We make survey and camera gear in small series and sell it through specialist dealers. They keep asking for a folding quadcopter frame with landing gear, supplied without motors, propellers or electronics.

1. Motors sit 680 mm apart across the diagonal, for 15 inch propellers. Each gives up to 25 N of thrust and bolts down with M3 screws on a 19, 25 or 30 mm circle.
2. Payload is 1 kg; battery and payload together weigh 20 N. Take-off mass is up to 3.5 kg, of which the frame may take 700 g.
3. The battery is up to 50 mm wide and 50 mm high, held by a 20 mm strap. A camera on its mount, up to 200 mm tall, hangs lowest and must clear the ground.
4. Flight electronics up to 35 mm tall go inside the body, on M3 screws on a 74 mm circle.
5. With only the propellers off, it folds without tools into a case measuring 450 x 350 x 400 mm inside. It must also stand on its gear when folded.
6. A raised arm locks by itself. Releasing it takes no more than 15 N. Expect 2,000 folds.
7. Three 3 mm leads run to each motor, under cover and undisturbed by folding.
8. It survives a 5 g landing, and a hand pressing down on one motor with 40 N.
9. It is used outdoors, on damp grass and grit.
10. A dealer can change an arm or a leg with hand tools, without opening the body.
11. We expect 500 frames a year. Works cost should be near €280, so that dealers can list it at about €600.

# The design

**What the loads come to**

The motors stand 340 mm from the centre. Neighbours are 680/√2 = 481 mm apart, which leaves 100 mm between 381 mm propellers.

Put the hinge 121 mm out and the motor is 220 mm beyond it. Thrust then lifts the arm with 25 N x 0.22 m = 5.5 N·m, and the 40 N hand presses it down with 8.8 N·m. That hand load is close to the natural limit: a 3.5 kg aircraft tips over the ends of its foam feet, 131 mm from the middle, at 34 x 131/(240 - 131) = 41 N.

A 5 g landing puts 3.5 x 9.81 x 5 / 2 = 86 N on each leg, and 100 N on whatever carries battery and payload.

**Which way the arms fold**

Arms that swing sideways are the first alternative. From the pivot to the end of the motor mount is 262 mm, but neighbouring pivots are only 171 mm apart, so two arms can't share one side. Swung round all the same way, they measure 352 mm in both directions, and the case is 350 mm deep.

Folded down, the arms use height that the camera needs anyway. They end 67 mm above the floor, so the frame stands while folded. The legs can then stay fixed; folding them would save at most those 67 mm, in a case that has height to spare. Folded, the frame measures 394 x 289 x 356 mm.

The battery could ride on top. Below, a 60 mm bay and the 200 mm camera need about 262 mm under the body, and the hanging arms take 241 mm of that already. So the battery goes on a tray underneath, between four standoffs 67 mm apart in the clear. The legs put the body's underside at 309 mm, which leaves 245 mm under the tray's screw heads.

**A box of two plates**

Two flat plates, 174 mm square and 42 mm apart, hold the electronics. Eight hinge brackets stand between them and space them.

Carbon sheet is the obvious plate material. Glass-epoxy of 1.2 and 2.4 mm weighs about the same as 1.5 and 3 mm of carbon (1.2 x 1.85 against 1.5 x 1.55). It is less stiff, but cheaper, and boards can stand on it without insulation. The cost aim decides for glass-epoxy. The thicker sheet goes underneath, where legs and tray pull.

The corners of the bottom plate are cut at 102 mm, because a folded arm reaches in to 102.5 mm.

**Thrust on a stop, hand load on a latch**

If the latch held the arm both ways, every change of throttle would work its pin with 5.5/0.02 = 275 N. Instead, a spacer 11 mm above the pivot ties the arm's two cheeks and meets the brackets' shoulders. Thrust presses it there with 5.5/0.011 = 500 N, shared by two brackets, and the latch rests.

The latch pin lies 20 mm inboard and slides in slots in the brackets. Its knobs sit over a tooth on each cheek. The 40 N hand loads them with 8.8/0.02 = 440 N, or 220 N each. Between the brackets the pin thins to 3.5 mm and sees up to 220 x 4.4/4.2 = 230 MPa, against a yield of about 900 MPa for 42CrMo4, if hardened and tempered.

A level tooth would leave the hinge's play free to rattle. A 5° wedge takes it up, with 3 mm of travel for that and for wear. The price is that it holds by friction, for which a coefficient of tan 5° = 0.09 is enough, so the teeth must stay free of oil.

Two springs pull the pin with 4.8 N when seated and 10 N at 7 mm, where the arm is free. As the arm rises, the cheek's curved tail pushes the pin back until it snaps over the tooth.

**A pivot that comes apart from outside**

A through bolt would be simpler, but drawing it would free the springs' anchor. A brass axle therefore stays between the brackets, lines them up and holds the springs. Each cheek turns on its own steel sleeve, screwed on from outside. Two screws and two sleeves release an arm, and the body stays shut.

**Tubes and what grips them**

A 16 mm arm tube with a 1 mm wall would carry the load. A 20 mm one bends half as much for 27% more weight, so the arms get 20 x 18 mm carbon. Under the 40 N hand it sees 40 x 184/270 = 27 MPa at the outer root clamp. The legs are 16 x 14 mm carbon and see 86 x 110/166 = 57 MPa at the socket in a hard landing.

Holes would weaken the tubes, so everything grips by friction. Nylon collars hold the arm, two between the cheeks and two between the motor plates. Slit aluminium sockets hold the legs, and two-part tees hold the skids. Foam sleeves meet the ground.

Friction alone would let a skid that catches turn its leg, so the legs are keyed as well, by notches in their ends, where they hardly bend. Below, a rib in each half of the tee enters a notch 6 mm long. Above, a 2 mm pin across the socket enters two notches of 4 mm. If the aircraft's whole weight dragged at the end of a foam foot, each notch would see 34 x 131/15 = 300 N without any help from friction. That is 300/4.9 = 61 MPa on a rib, and nominally 300/2 = 150 MPa on the tube's wall at the pin.

The upper motor plate is 1.6 mm glass-epoxy. As a beam between its clamps it sees 40 x 61/4/10.5 = 58 MPa under the hand. Its eight slots accept all three motor circles.

**Leads through the hinge**

The leads run in the tube's 18 mm bore and come up to the motor through a slot just past the tube's end. At the hinge they pass under the axle and springs, where 6 mm of the bore's height stays open. In the folded position that is the inboard side, so they bend towards the body without crossing the axle.

Between body and tube they would lie bare for about 28 mm. Four thin braided sleeves, 80 mm long, therefore go in the box. The buyer draws one over each motor's leads and ties it to them inside the body, so that it reaches about 26 mm into body and tube. Side by side in a braid 0.5 mm thick, the leads are 4 mm high and still pass under the axle.

**Making 500 a year**

- **Plates** are drilled and routed from flat sheet, with no forming.
- **Brackets and cheeks** come to 4,000 of each a year. They are flat profiles milled in 6061, with inner corners of at least 1.6 mm radius for a 3 mm cutter.
- **Tube clamps** number 8,000 a year and are all alike, which pays for a mould. Tees and foam sleeves are moulded too.
- **Axles, sleeves, pins, knobs, spacers and standoffs** are turned.
- **Bought parts** are the tubes, cut to length and for the legs notched, the braided sleeves, and the end caps, dowels, screws and nuts. Every screw is M2.5.

**Order of assembly and service**

Leg sockets, with their pins pressed in, and standoffs go on first, because their screw heads end up inside the box. Each arm is built and squared on the bench, then joined to its brackets, latch and springs. The finished hinge drops onto the bottom plate by two dowels and is screwed from below. Top plate, tray and legs follow.

A leg comes out after loosening one pinch screw. Service takes 1.5 and 2 mm keys and a 5 mm spanner.

**Check against the brief**

1. Motor spacing and bolt circles: met, at 680 mm and 19 to 30 mm. Thrust: the stop's wear under 500 N is to be tested.
2. Mass: missed by estimate, at about 800 g against 700 g; to be weighed. Before release, about 100 g must come out of plates, brackets and cheeks, and their strength be worked out again; failing that, the buyer must say whether 800 g will do. Tray: spread over it, the 100 N landing load gives 100 x 92/8/7.7 = 150 MPa, against about 400 MPa for the sheet; a camera hung at mid-tray and the slots' notch effect are still to be worked out.
3. Battery and camera: met, with a bay 67 x 60 mm, 44 mm strap slots and 245 mm below the tray.
4. Electronics: met, with M3 holes on 74 mm and 40 mm clear over the screw heads.
5. Case and standing: met, at 394 x 289 x 356 mm; motors 54 mm wide and 80 mm tall would make the 289 mm 347.
6. Locking by itself: drawn, by cam and springs; whether 4.8 N seats the knobs in grit is to be tested. Release: the springs take 10 N of the 15 N; friction is to be tested, as are the 2,000 folds.
7. Leads: under cover, at the hinge by the braided sleeves; their bending life in these is to be tested.
8. Landing and hand load: to be tested. The bottom plate is estimated at 170 MPa in the landing.
9. Damp and grit: to be tested. Aluminium is anodised, except for the stop spacers and latch knobs, and the pivots are open and plain. Pivot sleeves, nuts and most screws are blackened steel, which rusts; they must become stainless.
10. Service: met for legs, with one screw. The buyer's motor leads must be freed before an arm comes off, and their sleeves are tied inside the body; a way to do it from outside must be worked out.
11. Cost: not costed; parts and labour must be priced against the €280 before release. Glass-epoxy sheet, flat milled profiles, one clamp for 16 places and stock tubes serve it.

The weak spots are still open. Glass-epoxy lets the legs tilt slightly; how far must be worked out. The strap that joins a root clamp's jaws is estimated at 54 MPa under the 40 N hand, which is high for nylon, though bolts and cheeks hold the jaws without it; the clamp must grow thicker than 5.5 mm. The cross screw's spot face leaves only 0.8 mm of wall in the tee, so screw and leg seat must move apart. A skid that catches twists its leg against the keys. If they gave way on touch-down, the aircraft could tip with its propellers turning, so before release they must be tried with a caught skid. The model doesn't yet have the lighter parts due before release: its plates, brackets and cheeks are still at their full weight. It also leaves out the four braided sleeves, which lie loose in the box.

design.py (build123d, millimetres) builds the pieces and their assembly, and ends with product, the parts list, where each made piece names the folder of its shop programs. Its other words: bodies: what moves as one, the first standing still; joins: how the copies of a body hold; joints: a tree, each at 0 in the pose drawn; after: joints that move first; holds_by: the pair that keeps a setting, or hand, or load; stops: copies that meet at the end of a range; springs: their two ends; order: each copy with the way it comes from, and how far; show: about six seconds of the product at work; carries: the load of its use; yearly: how many are made in a year; spec: the ratings, loads, sizes and flows of such a product; tools: tool points with their payload. Part 1 of 2:

FILE: design.py
"""Folding carbon quadcopter frame, 680 mm wheelbase, as sold: landing gear, but no motors or electronics. The loose braided sleeves aren't modelled."""
from math import copysign, cos, hypot, radians, sin, sqrt, tan

from build123d import *


# Layout
WHEELBASE = 680
ARM_ANGLES = (45, 135, 225, 315)
ARM_RISE = 2  # locked and unloaded
BOTTOM_Z = 311  # floor to the bottom plate's upper face
TRACK = 370
LEG_ANGLES = (0, 180)
LEG_SPLAY = 21.5
SIDES = (-1, 1)

# Screws
M25, M25_CLEAR, M25_PITCH = 2.5, 2.7, 0.45
M3_CLEAR = 3.2
M4, M4_PITCH = 4, 0.7
BUTTON_HEAD = (4.7, 1.4, 1.5)  # ISO 7380 M2.5: across, high, key
CAP_HEAD, SUNK_HEAD = (4.5, 2.5, 2), (5.6, 1.55, 1.5)  # ISO 4762 and ISO 10642, M2.5
NUT_AF, NUT_H, NUT_COLLAR = 5, 2, (4.7, 4, 0.75)  # ISO 10511 M2.5
SHORT_SCREW_L, MID_SCREW_L, LONG_SCREW_L, EAR_SCREW_L, TEE_SCREW_L = 6, 8, 10, 12, 16
CLAMP_BOLT_L = 40
TAP_DEPTH, TAP_HOLE_DEPTH = 6.8, 7.6  # blind threads
LEAD_IN = 0.3

# Centre plates
PLATE_W, PLATE_GAP, PLATE_CORNER_R = 174, 42, 4
TOP_T, BOTTOM_T = 1.2, 2.4  # the stock glass-epoxy sheets that weigh what 1.5 and 3 mm of carbon do
TOP_CUT_R, BOTTOM_CUT_R = 108, 102  # centre to the cut corners
CABLE_HOLE_D, CABLE_HOLE_R = 19, 92
WIDE_SLOT, WIDE_SLOT_AT, WINDOW_R = (72, 11), 71, 1.5
STRAP_SLOT, STRAP_SLOT_AT = (62, 3.5), 57
SIDE_SLOT, SIDE_SLOT_X = (35, 4), 28
END_SLOT, END_SLOT_Y = (34, 3.5), 30.5
BOARD_HOLE_R = 37
CROSS_R, CROSS_BAR, CROSS_ARM, CROSS_ARM_OFF = 62.5, (20, 3), (11, 3), 10.5
BOTTOM_SLOT, BOTTOM_SLOT_X = (33, 5), 30.5
HUB_HOLE_D = 9
VENT_D, VENT_W, SPOKE_W, SPOKE_ANGLES = 64, 49, 8, (-33, 33, 90)
LEG_HOLE_D, LEAD_HOLE_D, LEAD_HOLE_GRID = 18, 14, (94, 70)
CABLE_SLOT, CABLE_SLOT_R = (31, 18), 82

# Battery tray
TRAY_SIZE, TRAY_CORNER_R = (80, 110), 9
TRAY_T = 1.6  # stock glass-epoxy sheet
TRAY_SLOT, TRAY_SLOT_Y, TRAY_SLOT_PITCH, TRAY_SLOTS = (44, 4.5), 27, 14, 5
TRAY_CROSS_SLOT = (62, 3)
STANDOFF_D, STANDOFF_L, STANDOFF_GRID = 5, 60, (72, 92)

# Hinge: x runs outward from the pivot, and the sketches' y is up
PIVOT_R, PIVOT_H = 121, 18  # from the centre, and above the bottom plate
PIVOT_D, RUN_PLAY, END_PLAY = 6, 0.03, 0.1  # the cheeks on their sleeves
PILOT_D, PILOT_PLAY, SLEEVE_PILOT_L, AXLE_PILOT_L = 4, 0.02, 1.8, 2  # sleeves and axle in the brackets
SLEEVE_HEAD, SLEEVE_LEAD_IN = (8, 0.7), (0.15, 0.5)  # across and high; deep and long
AXLE_FLANGE = (6, 1.6)
AXLE_TAP_DEPTH, AXLE_HOLE_DEPTH = 4.6, 5.4
BRACKET_T, BRACKET_Y = 4, 12.6
HEAD_SCREW_X, FOOT_SCREW_X = (-41, -17), (-44.5, -22)
DOWEL_D, DOWEL_L, DOWEL_CHAMFER = 2, 5, 0.2  # ISO 2338
DOWEL_X, DOWEL_SEAT_D, DOWEL_HOLE_D = -40.5, 1.98, 2.05  # tight in the bracket, a slip fit in the plate
HEEL_X, WAIST_X, POST_X = -47, -40.5, -43.5  # the back edge: at the foot, beside the latch slot, and at the head
HEEL_Y, WAIST_Y, POST_Y = -7, (0, 11), 16
ARCH_X, ARCH_Y = (-38.5, -24.5), -3  # the opening between the two feet
SADDLE_X, SADDLE_Y = (-37.5, -22), 11  # and that between the two heads
OPENING_R, BACK_R = 4.5, 3
SHOULDER_Y, NOSE_R, THROAT_X, TOE_Y, MILL_R = 13, 4.5, -14.5, -9, 1.6
NOSE_WINDOW, NOSE_WINDOW_AT = (13.5, 5), (-8.3, 4.2)  # behind the cheek
CHEEK_T, CHEEK_H, CHEEK_END_X, CHEEK_CORNER_R = 2, 36.5, 39, 2
TAIL_TOP_X, TOOTH_ROOT_X, TOOTH_TIP_X, TOOTH_TAPER = -11, -13.5, -23, 5
TOOTH_TIP_R = 0.3  # too sharp for a knob to perch on
CAM_MID, CAM_END_X = (-18, -11.5), -6
CHEEK_WINDOW = (16, 24)
TAIL_WINDOW = ((-5.5, -11), (-5.5, 10.5), (-9, 10.5), (-12.5, -6), (-10, -11))
ROOT_CLAMP_X = (12.5, 35.5)
STOP_D, STOP_Y = 6, 11

# Latch
LATCH_X, LATCH_Y, LATCH_D, SLOT_PLAY, KNOB_PLAY = -20, 3.5, 5, 0.06, 0.25
LATCH_TRAVEL, LATCH_RELEASE = 12, 7
LATCH_WEAR = 3  # the knobs ride further up the teeth: 0.8 takes up the play of a new hinge, the rest tolerance and wear
KNOB_D, KNOB_L = 7, 9.5
KNOB_THREAD_L, KNOB_HOLE_L, RELIEF_D, RELIEF_W = 5.6, 7.8, 3.1, 1.1
SPOOL_D, WAIST_L, WAIST_D, SPRING_Y, GROOVE_R = 5, 8, 3.5, 5.5, 0.5
SPRING_D, SPRING_WIRE, SPRING_COILS = 5.5, 0.5, 13  # the pair pulls 4.8 N seated, 2.5 N worn out and 10 N at release
HOOK_R, HOOK_ANGLE = 2.2, 180  # to the wire's middle
HOOK_SHANK = 3.6  # from a hook's middle to the coils: its mouth passes the root of a groove

# Arm
ARM_TUBE_D, TUBE_WALL, ARM_TUBE_X, ARM_TUBE_L = 20, 1, 9, 245
CLAMP_W, CLAMP_STACK, CLAMP_T, CLAMP_GAP, CLAMP_BOLT_Y, CLAMP_EDGE_R = 37, 32, 5.5, 1, 15, 2
CLAMP_STRAP, CLAMP_LEAD_IN = 3.5, 0.5  # the strap that ties a clamp's jaws
CLAMP_POCKET, CLAMP_POCKET_DEPTH, CLAMP_WALL, DRAFT, MOULD_R = (25, 3.3), 13.5, 1.1, 0.6, 0.5
MOTOR_CLAMP_X = 30.5
MOTOR_PLATE_T, LOWER_PLATE_T = 1.6, 0.8  # stock glass-epoxy sheets
MOTOR_PLATE_W, MOTOR_SEAT_D = 39, 54
PLATE_END_X, PLATE_TAB_X, PLATE_END_BULGE, MOTOR_CORNER_R, SEAT_BLEND_R = 37.5, 42, 3.5, 3, 8
SHAFT_HOLE_D, MOTOR_SLOTS, MOTOR_PATTERNS = 12, 8, (19, 30)  # M3 motor bolts on 19, 25 and 30 mm circles
TAB_SLOT, TAB_SLOT_X = (19, 4.5), 36
LOWER_PLATE_W, ESC_SLOT, ESC_SLOT_Y = 38, (34, 3.5), 13.5
ESC_HOLE_D, ESC_HOLE_X, ESC_MID_HOLE_D = 12, 16.5, 8

# Landing gear
LEG_D, LEG_L, SKID_D, SKID_L = 16, 303, 10, 286
SOCKET_D, SOCKET_L, SOCKET_BLOCK_L, SOCKET_FILLET = 21, 20, 8, 3.2  # lengths along the leg, from the bottom plate
SOCKET_BORE = 16.1  # takes a stock tube of 16 +-0.05
NOTCH_W, NOTCH_L, KEY_PLAY = 2.2, (6, 4), 0.1  # in a leg's lower and upper end, against turning
KEY_PIN_L = 20  # ISO 2338, as thick as the dowels
FLANGE_X, FLANGE_W, FLANGE_T, FLANGE_CORNER_R = (-14.5, 11.5), 46, 3, 3
SOCKET_SCREW_GRID = (18, 40)
LUG_W, PINCH_X, PINCH_Z, PINCH_SEAT_D = 9, -11.5, -15.5, 6
SLIT_W = 1  # right through collar, block and flange
TEE_H, TEE_SEAT_Z, TEE_HALF_L, TEE_WALL, TEE_GAP, TEE_END_DRAFT, TEE_BLEND_R = 34, 12, 20, 2, 0.6, 0.3, 1.5
EAR_X, EAR_Z, EAR_D, EAR_H, EAR_ROOT_R = 13.4, 28.5, 8, 4.3, 0.5
CROSS_SCREW_Z, BOSS_D, BOSS_H, SPOT_FACE_D, POST_D = 8.7, 6.2, 8.2, 5, 5.2
FOAM_D, FOAM_L, FOAM_FROM, FOAM_BORE = 24, 105, 26, 9
FOAM_RIBS, FOAM_GROOVE_W, FOAM_GROOVE_DEPTH, FOAM_EDGE = 6, 2, 1.5, 1.5
CAP_D, CAP_L, CAP_END, CAP_BORE = 12.5, 12, 1.5, 9.5

# Worked out
GEAR_HEIGHT = BOTTOM_Z - BOTTOM_T
TOP_Z = BOTTOM_Z + PLATE_GAP
PIVOT_Z = BOTTOM_Z + PIVOT_H
TRAY_Z = GEAR_HEIGHT - STANDOFF_L - TRAY_T
FOLD = 90 + ARM_RISE
LATCH_FOLDED = LATCH_X + (CHEEK_H + KNOB_D) / 2  # the knobs press on the hanging cheeks' edges
CHEEK_Y = CLAMP_STACK / 2
BRACKET_OUT_Y = BRACKET_Y + BRACKET_T / 2
BRACKET_IN_Y = BRACKET_Y - BRACKET_T / 2
JOURNAL_L = CHEEK_Y + CHEEK_T + END_PLAY - BRACKET_OUT_Y
SLEEVE_TOP = JOURNAL_L + SLEEVE_HEAD[1]
KNOB_Y = BRACKET_OUT_Y + KNOB_PLAY
SEAT_Z, UNDERSIDE_Z = CLAMP_STACK / 2 + MOTOR_PLATE_T, -CLAMP_STACK / 2 - LOWER_PLATE_T
MOTOR_X = (WHEELBASE / 2 - PIVOT_R + SEAT_Z * sin(radians(ARM_RISE))) / cos(radians(ARM_RISE))
LATCH_DISTANCE = hypot(LATCH_X, LATCH_Y)
COIL_R = (SPRING_D - SPRING_WIRE) / 2
SPRING_L = LATCH_DISTANCE + WAIST_D + 2 * SPRING_WIRE  # over the hooks
SPRING_ENDS_L = 2 * (HOOK_R + HOOK_SHANK) + SPRING_WIRE  # both hooks
SPRING_FREE_L = SPRING_ENDS_L + SPRING_COILS * SPRING_WIRE
SKID_Z = FOAM_D / 2
LEG_SPAN = (GEAR_HEIGHT - SKID_Z) / cos(radians(LEG_SPLAY))
LEG_TOP_X = TRACK / 2 - LEG_SPAN * sin(radians(LEG_SPLAY))
SOCKET_SEAT_Z = TEE_SEAT_Z + LEG_L - LEG_SPAN
KEY_PIN_Z = SOCKET_SEAT_Z - NOTCH_L[1] / 2
UP = (Align.CENTER, Align.CENTER, Align.MIN)
DOWN = (Align.CENTER, Align.CENTER, Align.MAX)


def turned(point, degrees):
    """A point of a sketch, turned about the origin."""
    return tuple(Vector(*point).rotate(Axis.Z, degrees))[:2]


def grid(x_pitch, y_pitch):
    return [(i * x_pitch / 2, j * y_pitch / 2) for i in SIDES for j in SIDES]


def bracket_holes(distances):
    """Where the screws or dowels of all eight brackets pass through a centre plate."""
    return [turned((PIVOT_R + x, s * BRACKET_Y), a) for a in ARM_ANGLES for s in SIDES for x in distances]


def socket_screws():
    return [turned((LEG_TOP_X + x, y), a) for a in LEG_ANGLES for x, y in grid(*SOCKET_SCREW_GRID)]


def window(corners, radius):
    """An opening with rounded corners."""
    with BuildSketch() as opening:
        Polygon(*corners, align=None)
        fillet(opening.vertices(), radius)
    return opening.sketch


def centre_plate_blank(cut_r):
    """What both centre plates share: a square with cut corners, and holes for the buyer's boards."""
    with BuildSketch() as blank:
        Rectangle(PLATE_W, PLATE_W)
        Rectangle(2 * cut_r, 2 * cut_r, rotation=ARM_ANGLES[0], mode=Mode.INTERSECT)
        fillet(blank.vertices(), PLATE_CORNER_R)
        with PolarLocations(BOARD_HOLE_R, 8):
            Circle(M3_CLEAR / 2, mode=Mode.SUBTRACT)
    return blank.sketch


def make_top_plate():
    with BuildPart() as plate:
        with BuildSketch():
            add(centre_plate_blank(TOP_CUT_R))
            with PolarLocations(CABLE_HOLE_R, 4, ARM_ANGLES[0]):
                Circle(CABLE_HOLE_D / 2, mode=Mode.SUBTRACT)
            with PolarLocations(WIDE_SLOT_AT, 4):
                RectangleRounded(*WIDE_SLOT, WINDOW_R, rotation=90, mode=Mode.SUBTRACT)
            with PolarLocations(STRAP_SLOT_AT, 4):
                SlotOverall(*STRAP_SLOT, rotation=90, mode=Mode.SUBTRACT)
            with PolarLocations(SIDE_SLOT_X, 2):
                SlotOverall(*SIDE_SLOT, rotation=90, mode=Mode.SUBTRACT)
            with PolarLocations(END_SLOT_Y, 2, 90):
                SlotOverall(*END_SLOT, rotation=90, mode=Mode.SUBTRACT)
            # Crossed slots for a flight controller's damping plate
            with PolarLocations(CROSS_R, 4, ARM_ANGLES[0]):
                SlotOverall(*CROSS_BAR, rotation=90, mode=Mode.SUBTRACT)
                with GridLocations(2 * CROSS_ARM_OFF, 0, 2, 1):
                    SlotOverall(*CROSS_ARM, mode=Mode.SUBTRACT)
            with Locations(*bracket_holes(HEAD_SCREW_X)):
                Circle(M25_CLEAR / 2, mode=Mode.SUBTRACT)
        extrude(amount=TOP_T)
    return plate.part


def spoked_vent():
    """Six openings between three spokes, under the power board."""
    with BuildSketch() as vent:
        Circle(VENT_D / 2)
        Rectangle(VENT_W, VENT_D, mode=Mode.INTERSECT)
        for angle in SPOKE_ANGLES:
            Rectangle(2 * VENT_D, SPOKE_W, rotation=angle, mode=Mode.SUBTRACT)
        fillet(vent.vertices(), WINDOW_R)
    return vent.sketch


def make_bottom_plate():
    with BuildPart() as plate:
        with BuildSketch():
            add(centre_plate_blank(BOTTOM_CUT_R))
            with PolarLocations(WIDE_SLOT_AT, 2, 90):
                RectangleRounded(*WIDE_SLOT, WINDOW_R, rotation=90, mode=Mode.SUBTRACT)
            with PolarLocations(STRAP_SLOT_AT, 2, 90):
                SlotOverall(*STRAP_SLOT, rotation=90, mode=Mode.SUBTRACT)
            with PolarLocations(BOTTOM_SLOT_X, 2):
                SlotOverall(*BOTTOM_SLOT, rotation=90, mode=Mode.SUBTRACT)
            add(spoked_vent(), mode=Mode.SUBTRACT)
            Circle(HUB_HOLE_D / 2, mode=Mode.SUBTRACT)
            # Ways for the leads of battery, motors and legs
            with Locations(*grid(*LEAD_HOLE_GRID)):
                Circle(LEAD_HOLE_D / 2, mode=Mode.SUBTRACT)
            with PolarLocations(CABLE_SLOT_R, 4, ARM_ANGLES[0]):
                SlotOverall(*CABLE_SLOT, mode=Mode.SUBTRACT)
            with PolarLocations(LEG_TOP_X, 2):
                Circle(LEG_HOLE_D / 2, mode=Mode.SUBTRACT)
            with Locations(*bracket_holes(FOOT_SCREW_X), *socket_screws(), *grid(*STANDOFF_GRID)):
                Circle(M25_CLEAR / 2, mode=Mode.SUBTRACT)
            with Locations(*bracket_holes([DOWEL_X])):
                Circle(DOWEL_HOLE_D / 2, mode=Mode.SUBTRACT)
        extrude(amount=BOTTOM_T)
    return plate.part


def make_battery_tray():
    with BuildPart() as tray:
        with BuildSketch():
            RectangleRounded(*TRAY_SIZE, TRAY_CORNER_R)
            with GridLocations(TRAY_SLOT_PITCH, 2 * TRAY_SLOT_Y, TRAY_SLOTS, 2):
                SlotOverall(*TRAY_SLOT, rotation=90, mode=Mode.SUBTRACT)
            SlotOverall(*TRAY_CROSS_SLOT, mode=Mode.SUBTRACT)
            with Locations(*grid(*STANDOFF_GRID)):
                Circle(M25_CLEAR / 2, mode=Mode.SUBTRACT)
        extrude(amount=TRAY_T)
    return tray.part


def tapped_pillar(diameter, length):
    """A round pillar with an M2.5 thread in each end."""
    with BuildPart() as pillar:
        Cylinder(diameter / 2, length, align=UP)
        chamfer(pillar.edges().filter_by(GeomType.CIRCLE), LEAD_IN)
        with Locations(Pos(0, 0, length), Rot(180, 0, 0)):
            Hole(M25 / 2, TAP_HOLE_DEPTH)
    return pillar.part


def make_standoff():
    return tapped_pillar(STANDOFF_D, STANDOFF_L)


def make_stop_spacer():
    """Ties the cheeks, and lies against the brackets' shoulders under thrust."""
    return tapped_pillar(STOP_D, CLAMP_STACK)


def bracket_profile():
    """Side view of a hinge bracket, without its pivot hole: an H on two feet, with the latch slot in its bar and a nose for the pivot."""
    top, foot, front = PLATE_GAP - PIVOT_H, -PIVOT_H, TOP_CUT_R - PIVOT_R
    stop_x = turned((0, STOP_Y), ARM_RISE)[0] - STOP_D / 2
    toe_x = -CLAMP_W / 2  # the root clamp meets this face when the arm hangs
    back = [(POST_X, POST_Y), (WAIST_X, WAIST_Y[1]), (WAIST_X, WAIST_Y[0]), (HEEL_X, HEEL_Y)]
    nose = [(front, SHOULDER_Y), (stop_x, SHOULDER_Y), (stop_x, sqrt(NOSE_R**2 - stop_x**2)), (THROAT_X, -NOSE_R), (toe_x, TOE_Y)]
    with BuildSketch() as profile:
        Polygon((HEEL_X, foot), (toe_x, foot), (toe_x, TOE_Y), (THROAT_X, -NOSE_R), (0, -NOSE_R), (stop_x, 0), (stop_x, SHOULDER_Y),
                (front, SHOULDER_Y), (front, top), (POST_X, top), *back, align=None)
        Circle(NOSE_R)
        for corners, radius in ((nose, MILL_R), (back, BACK_R)):
            fillet([profile.vertices().sort_by_distance((*p, 0))[0] for p in corners], radius)
        for (rear, fore), y, out in ((ARCH_X, ARCH_Y, Align.MAX), (SADDLE_X, SADDLE_Y, Align.MIN)):
            with Locations((rear, y)):
                RectangleRounded(fore - rear, PLATE_GAP, OPENING_R, align=(Align.MIN, out), mode=Mode.SUBTRACT)
        with Locations((LATCH_X + (LATCH_WEAR - LATCH_TRAVEL) / 2, LATCH_Y)):
            SlotCenterToCenter(LATCH_TRAVEL + LATCH_WEAR, LATCH_D + SLOT_PLAY, mode=Mode.SUBTRACT)
        with Locations(NOSE_WINDOW_AT):
            SlotOverall(*NOSE_WINDOW, rotation=90, mode=Mode.SUBTRACT)
    return profile.sketch


def bracket_threads():
    """Mouth and direction of each tapped hole in a bracket's head and foot."""
    return [((x, PLATE_GAP - PIVOT_H, 0), (0, -1, 0)) for x in HEAD_SCREW_X] + [((x, -PIVOT_H, 0), (0, 1, 0)) for x in FOOT_SCREW_X]


def make_hinge_bracket():
    with BuildPart() as bracket:
        extrude(bracket_profile(), amount=BRACKET_T / 2, both=True)
        with Locations(Pos(0, 0, BRACKET_T / 2), Rot(180, 0, 0) * Pos(0, 0, BRACKET_T / 2)):
            CounterSinkHole(PILOT_D / 2, PILOT_D / 2 + LEAD_IN, counter_sink_angle=90)
        with Locations(Plane((DOWEL_X, -PIVOT_H, 0), z_dir=(0, 1, 0))):
            Cylinder(DOWEL_SEAT_D / 2, DOWEL_L, align=UP, mode=Mode.SUBTRACT)
        with Locations(*[Plane(at, z_dir=way) for at, way in bracket_threads()]):
            Cylinder(M25 / 2, TAP_HOLE_DEPTH, align=UP, mode=Mode.SUBTRACT)
    return bracket.part


def tooth_point(x):
    """A point on the cheek's tooth, which wedges under the latch knob."""
    slope = radians(TOOTH_TAPER)
    return turned((x, LATCH_Y - KNOB_D / 2 / cos(slope) + (x - LATCH_X) * tan(slope)), -ARM_RISE)


def make_right_cheek():
    half = CHEEK_H / 2
    root, tip = tooth_point(TOOTH_ROOT_X), tooth_point(TOOTH_TIP_X)
    with BuildPart() as cheek:
        with BuildSketch() as side:
            with BuildLine():
                Polyline((CAM_END_X, -half), (CHEEK_END_X, -half), (CHEEK_END_X, half), (TAIL_TOP_X, half), root, tip)
                ThreePointArc(tip, CAM_MID, (CAM_END_X, -half))  # pushes the latch back as the arm rises
            make_face()
            fillet(side.vertices().sort_by(Axis.X)[-2:] + side.vertices().group_by(Axis.Y)[-1].sort_by(Axis.X)[:1], CHEEK_CORNER_R)
            fillet(side.vertices().sort_by_distance((*root, 0))[0], MILL_R)
            fillet(side.vertices().sort_by_distance((*tip, 0))[0], TOOTH_TIP_R)
            add(window(TAIL_WINDOW, MILL_R), mode=Mode.SUBTRACT)
            with Locations((sum(ROOT_CLAMP_X) / 2, 0)):
                RectangleRounded(*CHEEK_WINDOW, MILL_R, mode=Mode.SUBTRACT)
            with Locations(*[(x, s * CLAMP_BOLT_Y) for x in ROOT_CLAMP_X for s in SIDES]):
                Circle(M25_CLEAR / 2, mode=Mode.SUBTRACT)
            Circle(PIVOT_D / 2, mode=Mode.SUBTRACT)
        extrude(amount=CHEEK_T)
        with Locations((0, STOP_Y, CHEEK_T)):
            CounterSinkHole(M25_CLEAR / 2, SUNK_HEAD[0] / 2, counter_sink_angle=90)
    return cheek.part


def make_left_cheek():
    with BuildPart() as cheek:
        add(mirror(make_right_cheek(), Plane.XZ, mode=Mode.PRIVATE))
    return cheek.part


def spool_grooves():
    """The waist of a cross pin and the grooves for the springs' hooks, all with round roots."""
    with BuildPart() as rings:
        with BuildSketch(Plane.XZ):
            with Locations((WAIST_D / 2, 0)):
                RectangleRounded(SPOOL_D, WAIST_L, GROOVE_R, align=(Align.MIN, Align.CENTER))
            with Locations(*[(WAIST_D / 2, s * SPRING_Y) for s in SIDES]):
                SlotOverall(SPOOL_D, 2 * GROOVE_R, align=(Align.MIN, Align.CENTER))
        revolve()
    return rings.part


def make_pivot_axle():
    """The brass middle of the pivot: it spaces a pair of brackets, lines them up by its pilots, and anchors the springs."""
    flange_d, flange_t = AXLE_FLANGE
    half = BRACKET_IN_Y + AXLE_PILOT_L
    with BuildPart() as axle:
        Cylinder(SPOOL_D / 2, half - AXLE_PILOT_L, align=UP)
        with Locations((0, 0, BRACKET_IN_Y)):
            Cylinder(flange_d / 2, flange_t, align=DOWN)
            Cylinder((PILOT_D - PILOT_PLAY) / 2, AXLE_PILOT_L, align=UP)
        chamfer(axle.edges().sort_by(Axis.Z)[-1], LEAD_IN)
        with Locations((0, 0, half)):
            Hole(M25 / 2, AXLE_HOLE_DEPTH)
        mirror(about=Plane.XY)
        add(spool_grooves(), mode=Mode.SUBTRACT)
    return axle.part


def sleeve_outline():
    """Radius and height of the corners of a pivot sleeve, from its pilot's tip to its head."""
    pilot, journal, head = (PILOT_D - PILOT_PLAY) / 2, (PIVOT_D - RUN_PLAY) / 2, SLEEVE_HEAD[0] / 2
    ease, lead = SLEEVE_LEAD_IN
    return [(pilot - ease, -SLEEVE_PILOT_L), (pilot, lead - SLEEVE_PILOT_L), (pilot, 0), (journal - ease, 0), (journal, lead), (journal, JOURNAL_L),
            (head, JOURNAL_L), (head, SLEEVE_TOP)]


def make_pivot_sleeve():
    """The steel journal of one cheek. Its screw clamps it to the bracket, which so takes the arm's load; its head keeps the cheek from sliding off."""
    with BuildPart() as sleeve:
        with BuildSketch(Plane.XZ):
            Polygon((0, -SLEEVE_PILOT_L), *sleeve_outline(), (0, SLEEVE_TOP), align=None)
        revolve()
        Hole(M25_CLEAR / 2)
    return sleeve.part


def make_latch_pin():
    r, tip = LATCH_D / 2, KNOB_Y + KNOB_THREAD_L
    with BuildPart() as pin:
        with BuildSketch(Plane.XZ):
            Polygon((0, 0), (r, 0), (r, KNOB_Y), (RELIEF_D / 2, KNOB_Y), (RELIEF_D / 2, KNOB_Y + RELIEF_W),
                    (M4 / 2, KNOB_Y + RELIEF_W), (M4 / 2, tip - LEAD_IN), (M4 / 2 - LEAD_IN, tip), (0, tip), align=None)
        revolve()
        mirror(about=Plane.XY)
        add(spool_grooves(), mode=Mode.SUBTRACT)
    return pin.part


def make_latch_knob():
    with BuildPart() as knob:
        Cylinder(KNOB_D / 2, KNOB_L, align=UP)
        chamfer(knob.edges().filter_by(GeomType.CIRCLE).sort_by(Axis.Z)[-1], LEAD_IN)
        Cylinder(M4 / 2, KNOB_HOLE_L, align=UP, mode=Mode.SUBTRACT)
    return knob.part


def tube(diameter, wall, length):
    with BuildPart() as piece:
        with BuildSketch():
            Circle(diameter / 2)
            Circle(diameter / 2 - wall, mode=Mode.SUBTRACT)
        extrude(amount=length)
    return piece.part


def make_latch_spring():
    """Close-wound tension spring as fitted, with its open hooks round the grooves of axle and latch pin."""
    coils_l, hook_z = SPRING_L - SPRING_ENDS_L, HOOK_R + SPRING_WIRE / 2
    with BuildPart() as hook:
        with BuildSketch(Plane.XY.offset(hook_z)), Locations((HOOK_R, 0)):
            Circle(SPRING_WIRE / 2)
        wire = hook.pending_faces[0]
        revolve(axis=Axis((0, 0, hook_z), (0, 1, 0)), revolution_arc=HOOK_ANGLE)
        extrude(wire, amount=HOOK_SHANK + SPRING_WIRE, dir=(COIL_R - HOOK_R, 0, HOOK_SHANK))
    with BuildPart() as spring:
        with BuildLine():
            coil = Helix(coils_l / SPRING_COILS, coils_l, COIL_R, center=(0, 0, SPRING_ENDS_L / 2))
        with BuildSketch(Plane(coil @ 0, z_dir=coil % 0)):
            Circle(SPRING_WIRE / 2)
        sweep(is_frenet=True)
        with Locations(Location(), Pos(0, 0, SPRING_L) * Rot(180, 0, 0)):
            add(hook.part)
    return spring.part


def make_arm_tube():
    return tube(ARM_TUBE_D, TUBE_WALL, ARM_TUBE_L)


def make_leg_tube():
    """Notched at its lower end for the tee's ribs, and at its upper end for the socket's pin."""
    with BuildPart() as leg:
        add(tube(LEG_D, TUBE_WALL, LEG_L))
        for side, z, length in ((Plane.YZ, 0, NOTCH_L[0]), (Plane.XZ, LEG_L, NOTCH_L[1])):
            with BuildSketch(side), Locations((0, z)):
                SlotOverall(2 * length, NOTCH_W, rotation=90)
            extrude(amount=LEG_D, both=True, mode=Mode.SUBTRACT)
    return leg.part


def make_skid_tube():
    return tube(SKID_D, TUBE_WALL, SKID_L)


def clamp_room(length):
    """A tube clamp's seat with its lead-ins, and the slit on either side: one is open, the other ends at the strap."""
    seat, face, beyond = ARM_TUBE_D / 2, CLAMP_T / 2, CLAMP_W / 2 + 2 * CLAMP_GAP
    with BuildPart() as room:
        with BuildSketch():
            Polygon((0, 0), (0, seat), (face - CLAMP_LEAD_IN, seat), (face, seat + CLAMP_LEAD_IN), (length / 2, seat + CLAMP_LEAD_IN), (length / 2, 0), align=None)
            mirror(about=Plane.YZ)
        revolve(axis=Axis.X)
        with BuildSketch(Plane.YZ):
            for near, far in ((0, beyond), (-beyond, -seat - CLAMP_STRAP)):
                with Locations(((near + far) / 2, 0)):
                    SlotOverall(far - near, CLAMP_GAP)
        extrude(amount=length / 2, both=True)
    return room.part


def make_tube_clamp():
    """A slit collar of two jaws, each drawn shut by two through bolts. The tube runs along x, and the flat backs lie against the plates or cheeks."""
    back = CLAMP_STACK / 2
    with BuildPart() as pocket:
        with BuildSketch(Plane.XY.offset(back)):
            SlotOverall(*CLAMP_POCKET, rotation=90)
        extrude(amount=-CLAMP_POCKET_DEPTH, taper=DRAFT)
        Cylinder(ARM_TUBE_D / 2 + CLAMP_WALL, CLAMP_T, rotation=(0, 90, 0), mode=Mode.SUBTRACT)
        fillet([e for f in pocket.faces() if f.normal_at().Z < -0.5 for e in f.edges()], MOULD_R)
    with BuildPart() as clamp:
        with BuildSketch():
            RectangleRounded(CLAMP_T, CLAMP_W, CLAMP_EDGE_R)
        extrude(amount=back, taper=DRAFT)
        add(pocket.part, mode=Mode.SUBTRACT)
        with BuildSketch(), GridLocations(0, 2 * CLAMP_BOLT_Y, 1, 2):
            Circle(M25_CLEAR / 2)
        extrude(amount=back, taper=-DRAFT, mode=Mode.SUBTRACT)
        mirror(about=Plane.XY)
        add(clamp_room(2 * CLAMP_T), mode=Mode.SUBTRACT)
    return clamp.part


def mount_blank(width, outer_x):
    """A motor mount's plate with bowed ends and its four bolt holes."""
    half, inner, outer = width / 2, PLATE_END_BULGE - PLATE_END_X, outer_x - PLATE_END_BULGE
    with BuildSketch() as blank:
        with BuildLine():
            Line((inner, -half), (outer, -half))
            ThreePointArc((outer, -half), (outer_x, 0), (outer, half))
            Line((outer, half), (inner, half))
            ThreePointArc((inner, half), (-PLATE_END_X, 0), (inner, -half))
        make_face()
        fillet(blank.vertices(), MOTOR_CORNER_R)
        with Locations(*grid(2 * MOTOR_CLAMP_X, 2 * CLAMP_BOLT_Y)):
            Circle(M25_CLEAR / 2, mode=Mode.SUBTRACT)
    return blank.sketch


def make_motor_plate():
    with BuildPart() as plate:
        with BuildSketch() as top:
            add(mount_blank(MOTOR_PLATE_W, PLATE_TAB_X))
            Circle(MOTOR_SEAT_D / 2)
            fillet([v for v in top.vertices() if abs(hypot(v.X, v.Y) - MOTOR_SEAT_D / 2) < 0.01], SEAT_BLEND_R)
            Circle(SHAFT_HOLE_D / 2, mode=Mode.SUBTRACT)
            with PolarLocations(sum(MOTOR_PATTERNS) / 4, MOTOR_SLOTS):
                SlotCenterToCenter((MOTOR_PATTERNS[1] - MOTOR_PATTERNS[0]) / 2, M3_CLEAR, mode=Mode.SUBTRACT)
            with Locations((TAB_SLOT_X, 0)):
                RectangleRounded(*TAB_SLOT, WINDOW_R, rotation=90, mode=Mode.SUBTRACT)
        extrude(amount=MOTOR_PLATE_T)
    return plate.part


def make_lower_motor_plate():
    with BuildPart() as plate:
        with BuildSketch():
            add(mount_blank(LOWER_PLATE_W, PLATE_END_X))
            Circle(ESC_MID_HOLE_D / 2, mode=Mode.SUBTRACT)
            with PolarLocations(ESC_HOLE_X, 2):
                Circle(ESC_HOLE_D / 2, mode=Mode.SUBTRACT)
            with GridLocations(0, 2 * ESC_SLOT_Y, 1, 2):  # for a speed controller's strap
                SlotOverall(*ESC_SLOT, mode=Mode.SUBTRACT)
        extrude(amount=LOWER_PLATE_T)
    return plate.part


def socket_seat():
    """The face of a leg socket that lies against the bottom plate; the leg runs down the socket's z."""
    return Plane.XY.rotated((0, LEG_SPLAY, 0))


def flange_section():
    """A leg socket's flange, seen along the leg."""
    with BuildSketch() as section, Locations((sum(FLANGE_X) / 2, 0)):
        RectangleRounded(FLANGE_X[1] - FLANGE_X[0], FLANGE_W, FLANGE_CORNER_R)
    return section.sketch


def collar_section():
    """A leg socket's collar with its pinch lug, seen along the leg."""
    with BuildSketch() as section:
        Circle(SOCKET_D / 2)
        Rectangle(-FLANGE_X[0], LUG_W, align=(Align.MAX, Align.CENTER))
        fillet([v for v in section.vertices() if FLANGE_X[0] < v.X < 0], SOCKET_FILLET)
    return section.sketch


def make_leg_socket():
    """A squat block on a flat flange. It is slit from end to end on the inboard side, away from where a landing presses the tube."""
    with BuildPart() as socket:
        extrude(Pos(0, 0, -SOCKET_BLOCK_L) * flange_section(), amount=2 * SOCKET_BLOCK_L)
        split(bisect_by=socket_seat(), keep=Keep.BOTTOM)
        with BuildSketch(socket_seat().offset(-FLANGE_T)), GridLocations(0, SOCKET_D + FLANGE_W, 1, 2):
            Rectangle(FLANGE_W, FLANGE_W)
        extrude(amount=-SOCKET_L, mode=Mode.SUBTRACT)
        extrude(Pos(0, 0, -SOCKET_L) * collar_section(), amount=SOCKET_L - SOCKET_BLOCK_L, dir=(0, 0, 1))
        with Locations(Pos(0, 0, -SOCKET_L) * Rot(180, 0, 0)):
            CounterSinkHole(SOCKET_BORE / 2, SOCKET_BORE / 2 + LEAD_IN, SOCKET_L + SOCKET_SEAT_Z, 90)
        Hole(LEG_D / 2 - TUBE_WALL)
        with Locations(socket_seat()), Locations(*grid(*SOCKET_SCREW_GRID)):
            Hole(M25 / 2)
        with BuildSketch(Plane.XZ):
            Rectangle(SOCKET_D, 2 * SOCKET_L, align=(Align.MAX, Align.CENTER))
        extrude(amount=SLIT_W / 2, both=True, mode=Mode.SUBTRACT)
        with Locations(Plane.XZ), Locations((PINCH_X, PINCH_Z)):
            Cylinder(M25_CLEAR / 2, LUG_W, align=UP, mode=Mode.SUBTRACT)
            Cylinder(M25 / 2, LUG_W, align=DOWN, mode=Mode.SUBTRACT)
            with Locations((0, 0, LUG_W / 2)):
                Cylinder(PINCH_SEAT_D / 2, LUG_W, align=UP, mode=Mode.SUBTRACT)
        with Locations(Plane.XZ), Locations((0, KEY_PIN_Z)):  # the key pin is tight in one wall only, so the slit can close
            Cylinder(DOWEL_HOLE_D / 2, SOCKET_D, align=UP, mode=Mode.SUBTRACT)
            Cylinder(DOWEL_SEAT_D / 2, SOCKET_D, align=DOWN, mode=Mode.SUBTRACT)
    return socket.part


def tee_room():
    """The seats of leg and skid in a tee, and the hollow between them. The skid runs along x, the leg up y."""
    leg, skid = LEG_D / 2, SKID_D / 2
    with BuildPart() as room:
        with BuildSketch():
            Polygon((0, 0), (skid - TUBE_WALL, 0), (leg - TUBE_WALL, TEE_SEAT_Z - TEE_END_DRAFT), (leg, TEE_SEAT_Z), (leg, 2 * TEE_H), (0, 2 * TEE_H), align=None)
        revolve(axis=Axis.Y)
        with BuildSketch(), Locations((0, CROSS_SCREW_Z)):  # a post takes the cross screw's load
            Circle(POST_D / 2)
        extrude(amount=leg, taper=-2 * DRAFT, mode=Mode.SUBTRACT)
        with BuildSketch(Plane.XY.offset(leg + TUBE_WALL)), Locations((0, TEE_SEAT_Z)):  # a rib enters the leg's notch
            SlotOverall(2 * (NOTCH_L[0] - KEY_PLAY), NOTCH_W - 2 * KEY_PLAY, rotation=90)
        extrude(amount=-2.5 * TUBE_WALL, taper=2 * DRAFT, mode=Mode.SUBTRACT)
        Cylinder(skid, 4 * TEE_HALF_L, rotation=(0, 90, 0))
    return room.part


def ear_screws():
    return [(s * EAR_X, EAR_Z) for s in SIDES]


def tee_half(cross_hole_d):
    """Two halves squeeze leg and skid between them."""
    leg, skid, parting = LEG_D / 2 + TEE_WALL, SKID_D / 2 + TEE_WALL, Plane.XY.offset(TEE_GAP / 2)
    with BuildPart() as tee:
        with BuildSketch():
            Polygon((0, 0), (skid - TUBE_WALL, 0), (leg, TEE_SEAT_Z), (leg, TEE_H), (0, TEE_H + 2 * TEE_END_DRAFT), align=None)
        revolve(axis=Axis.Y)
        with BuildSketch():
            Polygon((-TEE_HALF_L, 0), (TEE_HALF_L, 0), (TEE_HALF_L - 2 * TEE_END_DRAFT, skid), (2 * TEE_END_DRAFT - TEE_HALF_L, skid), align=None)
        revolve(axis=Axis.X)
        split(bisect_by=parting)
        fillet(tee.edges().filter_by(GeomType.BSPLINE), TEE_BLEND_R)
        with BuildSketch(parting), Locations((0, EAR_Z)):
            SlotCenterToCenter(2 * EAR_X, EAR_D)
        extrude(amount=EAR_H - TEE_GAP / 2, taper=2 * DRAFT)
        fillet([e for e in tee.edges(Select.NEW) if e.center().Z > TEE_GAP], EAR_ROOT_R)
        with BuildSketch(parting), Locations((0, CROSS_SCREW_Z)):
            Circle(BOSS_D / 2)
        extrude(amount=BOSS_H - TEE_GAP / 2, taper=2 * DRAFT)
        with BuildSketch(Plane.XY.offset(BOSS_H)), Locations((0, CROSS_SCREW_Z)):
            Circle(SPOT_FACE_D / 2)
        extrude(amount=TEE_WALL, taper=-2 * DRAFT, mode=Mode.SUBTRACT)
        add(tee_room(), mode=Mode.SUBTRACT)
        with Locations(*ear_screws()):
            Hole(M25_CLEAR / 2)
        with Locations((0, CROSS_SCREW_Z)):
            Hole(cross_hole_d / 2)
    return tee.part


def make_tee_half():
    """The outboard half, which takes the screws' heads."""
    return tee_half(M25_CLEAR)


def make_tapped_tee_half():
    """The inboard half, into which the cross screw draws the skid's seat shut."""
    return tee_half(M25)  # tapped M2.5


def foam_grooves():
    return [FOAM_L * k / FOAM_RIBS for k in range(1, FOAM_RIBS)]


def make_foam_sleeve():
    with BuildPart() as sleeve:
        Cylinder(FOAM_D / 2, FOAM_L, align=UP)
        chamfer(sleeve.edges().filter_by(GeomType.CIRCLE), FOAM_EDGE)
        with BuildSketch(Plane.XZ), Locations(*[(FOAM_D / 2, z) for z in foam_grooves()]):
            Rectangle(2 * FOAM_GROOVE_DEPTH, FOAM_GROOVE_W)
        revolve(mode=Mode.SUBTRACT)
        Hole(FOAM_BORE / 2)
    return sleeve.part


def make_skid_cap():
    with BuildPart() as cap:
        with Locations((0, 0, CAP_END)):
            Cylinder(CAP_D / 2, CAP_L, align=DOWN)
        fillet(cap.edges().sort_by(Axis.Z)[-1], CAP_END)
        Cylinder(CAP_BORE / 2, CAP_L, align=DOWN, mode=Mode.SUBTRACT)
    return cap.part


def screw(d, length, head):
    """A socket screw's shank under a head, which is (solid, height of its top, key)."""
    solid, top, key = head
    with BuildPart() as piece:
        Cylinder(d / 2, length, align=DOWN)
        chamfer(piece.edges().sort_by(Axis.Z)[0], LEAD_IN)
        add(solid)
        with BuildSketch(Plane.XY.offset(top)):
            RegularPolygon(key / 2, 6, major_radius=False)
        extrude(amount=-0.7 * key, mode=Mode.SUBTRACT)
    return piece.part


def make_button_screw(length):
    across, high, key = BUTTON_HEAD
    with BuildPart() as head:
        with BuildSketch(Plane.XZ):
            with BuildLine():
                rim = Polyline((0.65 * key, high), (0, high), (0, 0), (across / 2, 0), (across / 2, 0.15 * high))
                RadiusArc(rim @ 1, rim @ 0, -0.6 * across)
            make_face()
        revolve()
    return screw(M25, length, (head.part, high, key))


def make_cap_screw(length):
    across, high, key = CAP_HEAD
    with BuildPart() as head:
        Cylinder(across / 2, high, align=UP)
        chamfer(head.edges().sort_by(Axis.Z)[-1], high / 10)
    return screw(M25, length, (head.part, high, key))


def make_stop_screw():
    across, high, key = SUNK_HEAD
    with BuildPart() as head:
        Cone(M25 / 2, across / 2, high, align=DOWN)
    return screw(M25, SHORT_SCREW_L, (head.part, 0, key))


def make_lock_nut():
    foot, top, high = NUT_COLLAR
    with BuildPart() as nut:
        with BuildSketch():
            RegularPolygon(NUT_AF / 2, 6, major_radius=False)
        extrude(amount=NUT_H)
        with Locations((0, 0, NUT_H)):
            Cone(foot / 2, top / 2, high, align=UP)
        Hole(M25 / 2)
    return nut.part


def make_dowel(length):
    with BuildPart() as dowel:
        Cylinder(DOWEL_D / 2, length, align=UP)
        chamfer(dowel.edges().filter_by(GeomType.CIRCLE), DOWEL_CHAMFER)
    return dowel.part


# Places. In a corner's or an arm's frame x runs outward from the pivot; in a leg's, z runs up from the skid.
CORNERS = [Rot(0, 0, a) * Pos(PIVOT_R, 0, PIVOT_Z) for a in ARM_ANGLES]
ARMS = [corner * Rot(0, -ARM_RISE, 0) for corner in CORNERS]
LEGS = [Rot(0, 0, a) * Pos(TRACK / 2, 0, SKID_Z) * Rot(0, -LEG_SPLAY, 0) for a in LEG_ANGLES]
TEES = [leg * Rot(0, 0, 90) * Rot(90, 0, 0) for leg in LEGS]
MOUNT_CLAMP_X = (MOTOR_X - MOTOR_CLAMP_X, MOTOR_X + MOTOR_CLAMP_X)
FLIP = Rot(180, 0, 0)
SPRING_WAY = Vector(LATCH_X, 0, LATCH_Y).normalized()
SPRINGS = [Plane(SPRING_WAY * (LATCH_DISTANCE - SPRING_L) / 2 + (0, s * SPRING_Y, 0), SPRING_WAY.rotate(Axis.Y, 90), SPRING_WAY).location for s in SIDES]


def across(side, x, y, z):
    """A place at y to one side of an arm or leg, with its z pointing out to that side."""
    return Pos(x, side * y, z) * Rot(-90 * side, 0, 0)


def clamp_bolts(arm, end):
    """The places of an arm's eight bolt heads (end 1) or nuts (end -1): four at the root, four at the motor."""
    root = [arm * across(-end, x, CHEEK_Y + CHEEK_T, s * CLAMP_BOLT_Y) for x in ROOT_CLAMP_X for s in SIDES]
    return root + [arm * Pos(x, s * CLAMP_BOLT_Y, SEAT_Z if end > 0 else UNDERSIDE_Z) * Rot(90 - 90 * end, 0, 0) for x in MOUNT_CLAMP_X for s in SIDES]


def tube_clamps(arm):
    return [arm * across(-1, x, 0, 0) for x in ROOT_CLAMP_X] + [arm * Pos(x, 0, 0) for x in MOUNT_CLAMP_X]


def ear_bolts(tee, end):
    """The places of the screw heads (end 1) or nuts (end -1) at a tee's ears."""
    return [tee * Pos(x, y, end * EAR_H) * Rot(90 - 90 * end, 0, 0) for x, y in ear_screws()]

if __name__ == "__main__":
    bracket, right_cheek, left_cheek, stop_spacer = make_hinge_bracket(), make_right_cheek(), make_left_cheek(), make_stop_spacer()
    axle, latch_pin, knob, spring = make_pivot_axle(), make_latch_pin(), make_latch_knob(), make_latch_spring()
    arm_tube, clamp, motor_plate, lower_plate = make_arm_tube(), make_tube_clamp(), make_motor_plate(), make_lower_motor_plate()
    standoff, socket, leg_tube, skid_tube = make_standoff(), make_leg_socket(), make_leg_tube(), make_skid_tube()
    plain_half, tapped_half, foam, cap = make_tee_half(), make_tapped_tee_half(), make_foam_sleeve(), make_skid_cap()
    short_screw, mid_screw, long_screw = make_button_screw(SHORT_SCREW_L), make_button_screw(MID_SCREW_L), make_button_screw(LONG_SCREW_L)
    ear_screw, tee_screw, clamp_bolt = make_button_screw(EAR_SCREW_L), make_button_screw(TEE_SCREW_L), make_button_screw(CLAMP_BOLT_L)
    stop_screw, pinch_screw, nut = make_stop_screw(), make_cap_screw(LONG_SCREW_L), make_lock_nut()
    sleeve, dowel, key_pin = make_pivot_sleeve(), make_dowel(DOWEL_L), make_dowel(KEY_PIN_L)
    assembly = Compound(children=[
        Pos(0, 0, GEAR_HEIGHT) * make_bottom_plate(),  # Bottom plate-1
        Pos(0, 0, TOP_Z) * make_top_plate(),  # Top plate-1
        Pos(0, 0, TRAY_Z) * make_battery_tray(),  # Battery tray-1
        *[Pos(*p, TRAY_Z + TRAY_T) * standoff for p in grid(*STANDOFF_GRID)],  # Standoff
        *[c * Pos(0, s * BRACKET_Y, 0) * Rot(90, 0, 0) * bracket for c in CORNERS for s in SIDES],  # Hinge bracket
        *[c * Rot(90, 0, 0) * axle for c in CORNERS],  # Pivot axle
        *[c * across(s, 0, BRACKET_OUT_Y, 0) * sleeve for c in CORNERS for s in SIDES],  # Pivot sleeve
        *[c * across(s, 0, BRACKET_OUT_Y + SLEEVE_TOP, 0) * long_screw for c in CORNERS for s in SIDES],  # Pivot screw
        *[Pos(*p, BOTTOM_Z - DOWEL_L / 2) * dowel for p in bracket_holes([DOWEL_X])],  # Dowel
        *[c * across(1, LATCH_X, 0, LATCH_Y) * latch_pin for c in CORNERS],  # Latch pin
        *[c * across(s, LATCH_X, KNOB_Y, LATCH_Y) * knob for c in CORNERS for s in SIDES],  # Latch knob
        *[c * place * spring for c in CORNERS for place in SPRINGS],  # Latch spring
        *[a * across(-1, 0, CHEEK_Y, 0) * right_cheek for a in ARMS],  # Right cheek
        *[a * across(1, 0, CHEEK_Y, 0) * left_cheek for a in ARMS],  # Left cheek
        *[a * across(1, 0, -CHEEK_Y, STOP_Y) * stop_spacer for a in ARMS],  # Stop spacer
        *[a * across(s, 0, CHEEK_Y + CHEEK_T, STOP_Y) * stop_screw for a in ARMS for s in SIDES],  # Stop screw
        *[a * Pos(ARM_TUBE_X, 0, 0) * Rot(0, 90, 0) * arm_tube for a in ARMS],  # Arm tube
        *[place * clamp for a in ARMS for place in tube_clamps(a)],  # Tube clamp
        *[a * Pos(MOTOR_X, 0, SEAT_Z - MOTOR_PLATE_T) * motor_plate for a in ARMS],  # Motor plate
        *[a * Pos(MOTOR_X, 0, UNDERSIDE_Z) * lower_plate for a in ARMS],  # Lower motor plate
        *[place * clamp_bolt for a in ARMS for place in clamp_bolts(a, 1)],  # Clamp bolt
        *[place * nut for a in ARMS for place in clamp_bolts(a, -1)],  # Clamp nut
        *[Pos(*p, TOP_Z + TOP_T) * short_screw for p in bracket_holes(HEAD_SCREW_X)],  # Top screw
        *[Pos(*p, GEAR_HEIGHT) * FLIP * mid_screw for p in bracket_holes(FOOT_SCREW_X)],  # Foot screw
        *[Pos(*p, BOTTOM_Z) * short_screw for p in grid(*STANDOFF_GRID)],  # Standoff screw
        *[Pos(*p, TRAY_Z) * FLIP * short_screw for p in grid(*STANDOFF_GRID)],  # Tray screw
        *[leg * Pos(0, 0, LEG_SPAN) * socket for leg in LEGS],  # Leg socket
        *[leg * across(1, 0, -KEY_PIN_L / 2, LEG_SPAN + KEY_PIN_Z) * key_pin for leg in LEGS],  # Leg key
        *[Pos(*p, BOTTOM_Z) * short_screw for p in socket_screws()],  # Socket screw
        *[leg * across(-1, PINCH_X, LUG_W / 2, LEG_SPAN + PINCH_Z) * pinch_screw for leg in LEGS],  # Pinch screw
        *[leg * Pos(0, 0, TEE_SEAT_Z) * leg_tube for leg in LEGS],  # Leg tube
        *[tee * plain_half for tee in TEES],  # Tee half
        *[tee * Rot(0, 180, 0) * tapped_half for tee in TEES],  # Tapped tee half
        *[place * ear_screw for tee in TEES for place in ear_bolts(tee, 1)],  # Ear screw
        *[tee * Pos(0, CROSS_SCREW_Z, BOSS_H) * tee_screw for tee in TEES],  # Tee screw
        *[place * nut for tee in TEES for place in ear_bolts(tee, -1)],  # Tee nut
        *[leg * across(1, 0, -SKID_L / 2, 0) * skid_tube for leg in LEGS],  # Skid tube
        *[leg * across(s, 0, FOAM_FROM, 0) * foam for leg in LEGS for s in SIDES],  # Foam sleeve
        *[leg * across(s, 0, SKID_L / 2, 0) * cap for leg in LEGS for s in SIDES],  # Skid cap
    ])


def of(name, k, count=1):
    """The copies of a piece that belong to the k-th arm or leg."""
    return [f"{name}-{k * count + i + 1}" for i in range(count)]


def point(frame, x, y, z):
    return [round(v, 3) for v in (frame * Pos(x, y, z)).position]


def way(frame, x, y, z):
    return [round(v, 6) for v in (frame * Pos(x, y, z)).position - frame.position]


def put(copies, direction, travel):
    return {"put": copies, "from": direction, "travel": travel}


def thread(d, pitch, start, direction, length, male=False):
    return {"male": male, "d": d, "pitch": pitch, "from": list(start), "to": list(Vector(start) + Vector(direction) * length)}


def made(name, material, finish, **more):
    return {name: {"folder": name.lower().replace(" ", "_"), "material": material, "finish": finish, **more}}


def bought(name, sold_as, finish="blackened steel", **more):
    return {name: {"bought": sold_as, "finish": finish, **more}}


def carbon_tube(name, d, length, ends=""):
    """Roll-wrapped 3K tube of 1.55 g/cm3, which the tube mill delivers cut to length and, for the legs, notched."""
    grams = round(3.14 * (d - TUBE_WALL) * TUBE_WALL * length * 1.55 / 1000, 1)
    return bought(name, f"roll-wrapped carbon fibre tube {d} x {d - 2 * TUBE_WALL} x {length}{ends}", TUBE_LOOK, material="carbon fibre", grams=grams)


def arm_copies(k):
    single = ("Right cheek", "Left cheek", "Stop spacer", "Arm tube", "Motor plate", "Lower motor plate")
    return [c for n in single for c in of(n, k)] + of("Stop screw", k, 2) + of("Tube clamp", k, 4) + of("Clamp bolt", k, 8) + of("Clamp nut", k, 8)


def arm_steps(k):
    """An arm is built on the bench, on its tube, and then slid into its hinge."""
    inward, outward, left, right, up, down = (way(ARMS[k], *v) for v in ((-1, 0, 0), (1, 0, 0), (0, 1, 0), (0, -1, 0), (0, 0, 1), (0, 0, -1)))
    clamps, bolts, nuts, stop_screws = of("Tube clamp", k, 4), of("Clamp bolt", k, 8), of("Clamp nut", k, 8), of("Stop screw", k, 2)
    return [{"put": of("Arm tube", k)}, put(clamps[1:2], inward, 40), put(clamps[:1], inward, 15), put(clamps[2:3], outward, 80), put(clamps[3:], outward, 15),
            put(of("Right cheek", k), right, 20), put(bolts[:4], right, 50), put(of("Stop spacer", k), left, 20), put(stop_screws[:1], right, 20),
            put(of("Left cheek", k), left, 20), put(stop_screws[1:], left, 20), put(nuts[:4], left, 15),
            put(of("Motor plate", k), up, 20), put(bolts[4:], up, 50), put(of("Lower motor plate", k), down, 20), put(nuts[4:], down, 15)]


def hinge_steps(k):
    """A hinge is built on the bench, where its axle lines the brackets up, and goes onto the bottom plate as one, by its dowels."""
    left, right, out = (way(CORNERS[k], *v) for v in ((0, 1, 0), (0, -1, 0), (1, 0, 0)))
    pairs = lambda name: [put([c], side, 15) for c, side in zip(of(name, k, 2), (right, left))]
    dowelled = [{"group": f"{side} bracket {k + 1}", "steps": [{"put": [bracket]}, put([dowel], Z_DOWN, 10)]}
                for side, bracket, dowel in zip(("right", "left"), of("Hinge bracket", k, 2), of("Dowel", k, 2))]
    bench = [{"put": [f"@right bracket {k + 1}"]}, put(of("Pivot axle", k), left, 15), put([f"@left bracket {k + 1}"], left, 15),
             put(of("Latch pin", k), left, 45), *pairs("Latch knob"),
             put(of("Latch spring", k, 2), Z_UP, 30),  # stretched, and hooked into the grooves
             put([f"@arm {k + 1}"], out, 50), *pairs("Pivot sleeve"), *pairs("Pivot screw")]
    return [*dowelled, {"group": f"arm {k + 1}", "steps": arm_steps(k)}, {"group": f"hinge {k + 1}", "steps": bench}, put([f"@hinge {k + 1}"], Z_UP, 20)]


def leg_steps(k):
    outward, inward, down, front, back = (way(LEGS[k], *v) for v in ((1, 0, 0), (-1, 0, 0), (0, 0, -1), (0, -1, 0), (0, 1, 0)))
    ends = lambda name, travel: [put([c], side, travel) for c, side in zip(of(name, k, 2), (front, back))]
    bench = [{"put": of("Tapped tee half", k)}, put(of("Skid tube", k) + of("Leg tube", k), outward, 20), put(of("Tee half", k), outward, 25),
             put(of("Ear screw", k, 2) + of("Tee screw", k), outward, 30), put(of("Tee nut", k, 2), inward, 15), *ends("Foam sleeve", 120), *ends("Skid cap", 20)]
    return [{"group": f"leg {k + 1}", "steps": bench}, put([f"@leg {k + 1}"], down, 30), put(of("Pinch screw", k), front, 15)]


LAMINATE = "FR4"  # copper-free glass-epoxy sheet under a black mask
ALUMINIUM, PIN_STEEL, SLEEVE_STEEL = "aluminium 6061-T6", "alloy steel 42CrMo4", "free-cutting steel 11SMnPb30"
PLATE_LOOK, TUBE_LOOK, ANODISED = "#4a4d50 plastic", "#26282c plastic", "#16171b anodised"
ARM_NUMBERS, LEG_NUMBERS = range(len(ARM_ANGLES)), range(len(LEG_ANGLES))
Z_UP, Z_DOWN = (0, 0, 1), (0, 0, -1)
THRUST, TIPPING_PUSH = 25, 40  # newtons: from one 15 inch propeller, and from a hand that tips the loaded aircraft by an arm
TRAY_LOAD, LANDING_G = 20, 5  # newtons of battery and payload, and their multiple in a firm landing
LATCHES = lambda mm: {f"latch {k + 1}": mm for k in ARM_NUMBERS}
FOLDS = lambda degrees: {f"fold {k + 1}": degrees for k in ARM_NUMBERS}

product = {
    "name": "Folding carbon quadcopter frame, 680 mm",
    "yearly": 500,
    "pieces": {
        **made("Bottom plate", LAMINATE, PLATE_LOOK),
        **made("Top plate", LAMINATE, PLATE_LOOK),
        **made("Battery tray", LAMINATE, PLATE_LOOK),
        **made("Motor plate", LAMINATE, PLATE_LOOK),
        **made("Lower motor plate", LAMINATE, PLATE_LOOK),
        **made("Standoff", ALUMINIUM, "#d8202c anodised"),
        **made("Hinge bracket", ALUMINIUM, ANODISED),
        **made("Right cheek", ALUMINIUM, ANODISED),
        **made("Left cheek", ALUMINIUM, ANODISED),
        **made("Stop spacer", ALUMINIUM, "aluminium"),
        **made("Pivot axle", "brass C360", "brass"),
        **made("Pivot sleeve", SLEEVE_STEEL, "blackened steel"),
        **made("Latch pin", PIN_STEEL, "brass", threads=[thread(M4, M4_PITCH, (0, 0, s * (KNOB_Y + RELIEF_W)), (0, 0, s), KNOB_THREAD_L - RELIEF_W, True) for s in SIDES]),
        **made("Latch knob", "aluminium 7075-T6", "aluminium", threads=[thread(M4, M4_PITCH, (0, 0, 0), Z_UP, KNOB_THREAD_L + M4_PITCH)]),
        **made("Latch spring", "spring steel", "zinc steel"),
        **made("Tube clamp", "PA6", "#1c1d21 plastic"),
        **made("Leg socket", ALUMINIUM, ANODISED),
        **made("Tee half", "PA6-GF30", "#1c1d21 plastic"),
        **made("Tapped tee half", "PA6-GF30", "#1c1d21 plastic"),
        **made("Foam sleeve", "foam", "#303032 foam"),
        **carbon_tube("Arm tube", ARM_TUBE_D, ARM_TUBE_L),
        **carbon_tube("Leg tube", LEG_D, LEG_L, ", notched at both ends"),
        **carbon_tube("Skid tube", SKID_D, SKID_L),
        **bought("Skid cap", f"soft end cap over tube dia. {SKID_D}", "black rubber", material="rubber", grams=0.8),
        **bought("Dowel", f"ISO2338 {DOWEL_D}x{DOWEL_L}", "stainless steel"),
        **bought("Leg key", f"ISO2338 {DOWEL_D}x{KEY_PIN_L}", "stainless steel"),
        **bought("Pivot screw", f"ISO7380 M2.5x{LONG_SCREW_L}"),
        **bought("Stop screw", f"ISO10642 M2.5x{SHORT_SCREW_L}", "stainless steel"),
        **bought("Clamp bolt", f"extra long button head socket screw M2.5 x {CLAMP_BOLT_L}", material="steel", grams=1.4,  # longer than ISO 7380 lists
                 threads=[thread(M25, M25_PITCH, (0, 0, 0), Z_DOWN, CLAMP_BOLT_L, True)]),
        **bought("Clamp nut", "ISO10511 M2.5"),
        **bought("Top screw", f"ISO7380 M2.5x{SHORT_SCREW_L}"),
        **bought("Tray screw", f"ISO7380 M2.5x{SHORT_SCREW_L}"),
        **bought("Foot screw", f"ISO7380 M2.5x{MID_SCREW_L}"),
        **bought("Standoff screw", f"ISO7380 M2.5x{SHORT_SCREW_L}"),
        **bought("Socket screw", f"ISO7380 M2.5x{SHORT_SCREW_L}"),
        **bought("Pinch screw", f"ISO4762 M2.5x{LONG_SCREW_L}"),
        **bought("Ear screw", f"ISO7380 M2.5x{EAR_SCREW_L}"),
        **bought("Tee screw", f"ISO7380 M2.5x{TEE_SCREW_L}"),
        **bought("Tee nut", "ISO10511 M2.5"),
    },
    "bodies": {
        "frame": ["Bottom plate-1"],
        **{f"arm {k + 1}": arm_copies(k) for k in ARM_NUMBERS},
        **{f"latch {k + 1}": of("Latch pin", k) + of("Latch knob", k, 2) for k in ARM_NUMBERS},
    },
    # Through bolts with lock nuts draw the tube clamps shut, three screws each tee, and a pinch screw each leg socket.
    # The knobs are set in thread locker; so are all screws that enter metal, which is not listed as a join
    "joins": [
        *[[knob, f"Latch pin-{k + 1}", "glue"] for k in ARM_NUMBERS for knob in of("Latch knob", k, 2)],
        *[[dowel, bracket, "press"] for dowel, bracket in zip(of("Dowel", 0, 8), of("Hinge bracket", 0, 8))],
        *[[f"Leg key-{k + 1}", f"Leg socket-{k + 1}", "press"] for k in LEG_NUMBERS],
        *[[c, f"Arm tube-{k + 1}", "clamp"] for k in ARM_NUMBERS for c in of("Tube clamp", k, 4)],
        *[[f"Leg socket-{k + 1}", f"Leg tube-{k + 1}", "clamp"] for k in LEG_NUMBERS],
        *[[c, f"{held}-{k + 1}", "clamp"] for k in LEG_NUMBERS for c in of("Tee half", k) + of("Tapped tee half", k) for held in ("Leg tube", "Skid tube")],
        *[[c, f"Skid tube-{k + 1}", "press"] for k in LEG_NUMBERS for c in of("Foam sleeve", k, 2) + of("Skid cap", k, 2)],
    ],
    # The frame is sold without drives: thumb and finger push both knobs of a latch toward the centre, and the arm is lowered by hand.
    # Thrust goes into the stop spacer; the latch carries the arm's weight and landing shocks.
    "joints": [
        *[{"name": f"fold {k + 1}", "type": "hinge", "on": "frame", "moves": f"arm {k + 1}", "at": point(c, 0, 0, 0), "axis": way(c, 0, 1, 0), "range": [0, FOLD],
           "after": {f"latch {k + 1}": LATCH_RELEASE}, "holds_by": [of("Latch knob", k, 2)[0], f"Right cheek-{k + 1}"]} for k, c in enumerate(CORNERS)],
        *[{"name": f"latch {k + 1}", "type": "slide", "on": "frame", "moves": f"latch {k + 1}", "at": point(c, LATCH_X, 0, LATCH_Y), "axis": way(c, -1, 0, 0),
           "range": [0, LATCH_TRAVEL]} for k, c in enumerate(CORNERS)],
    ],
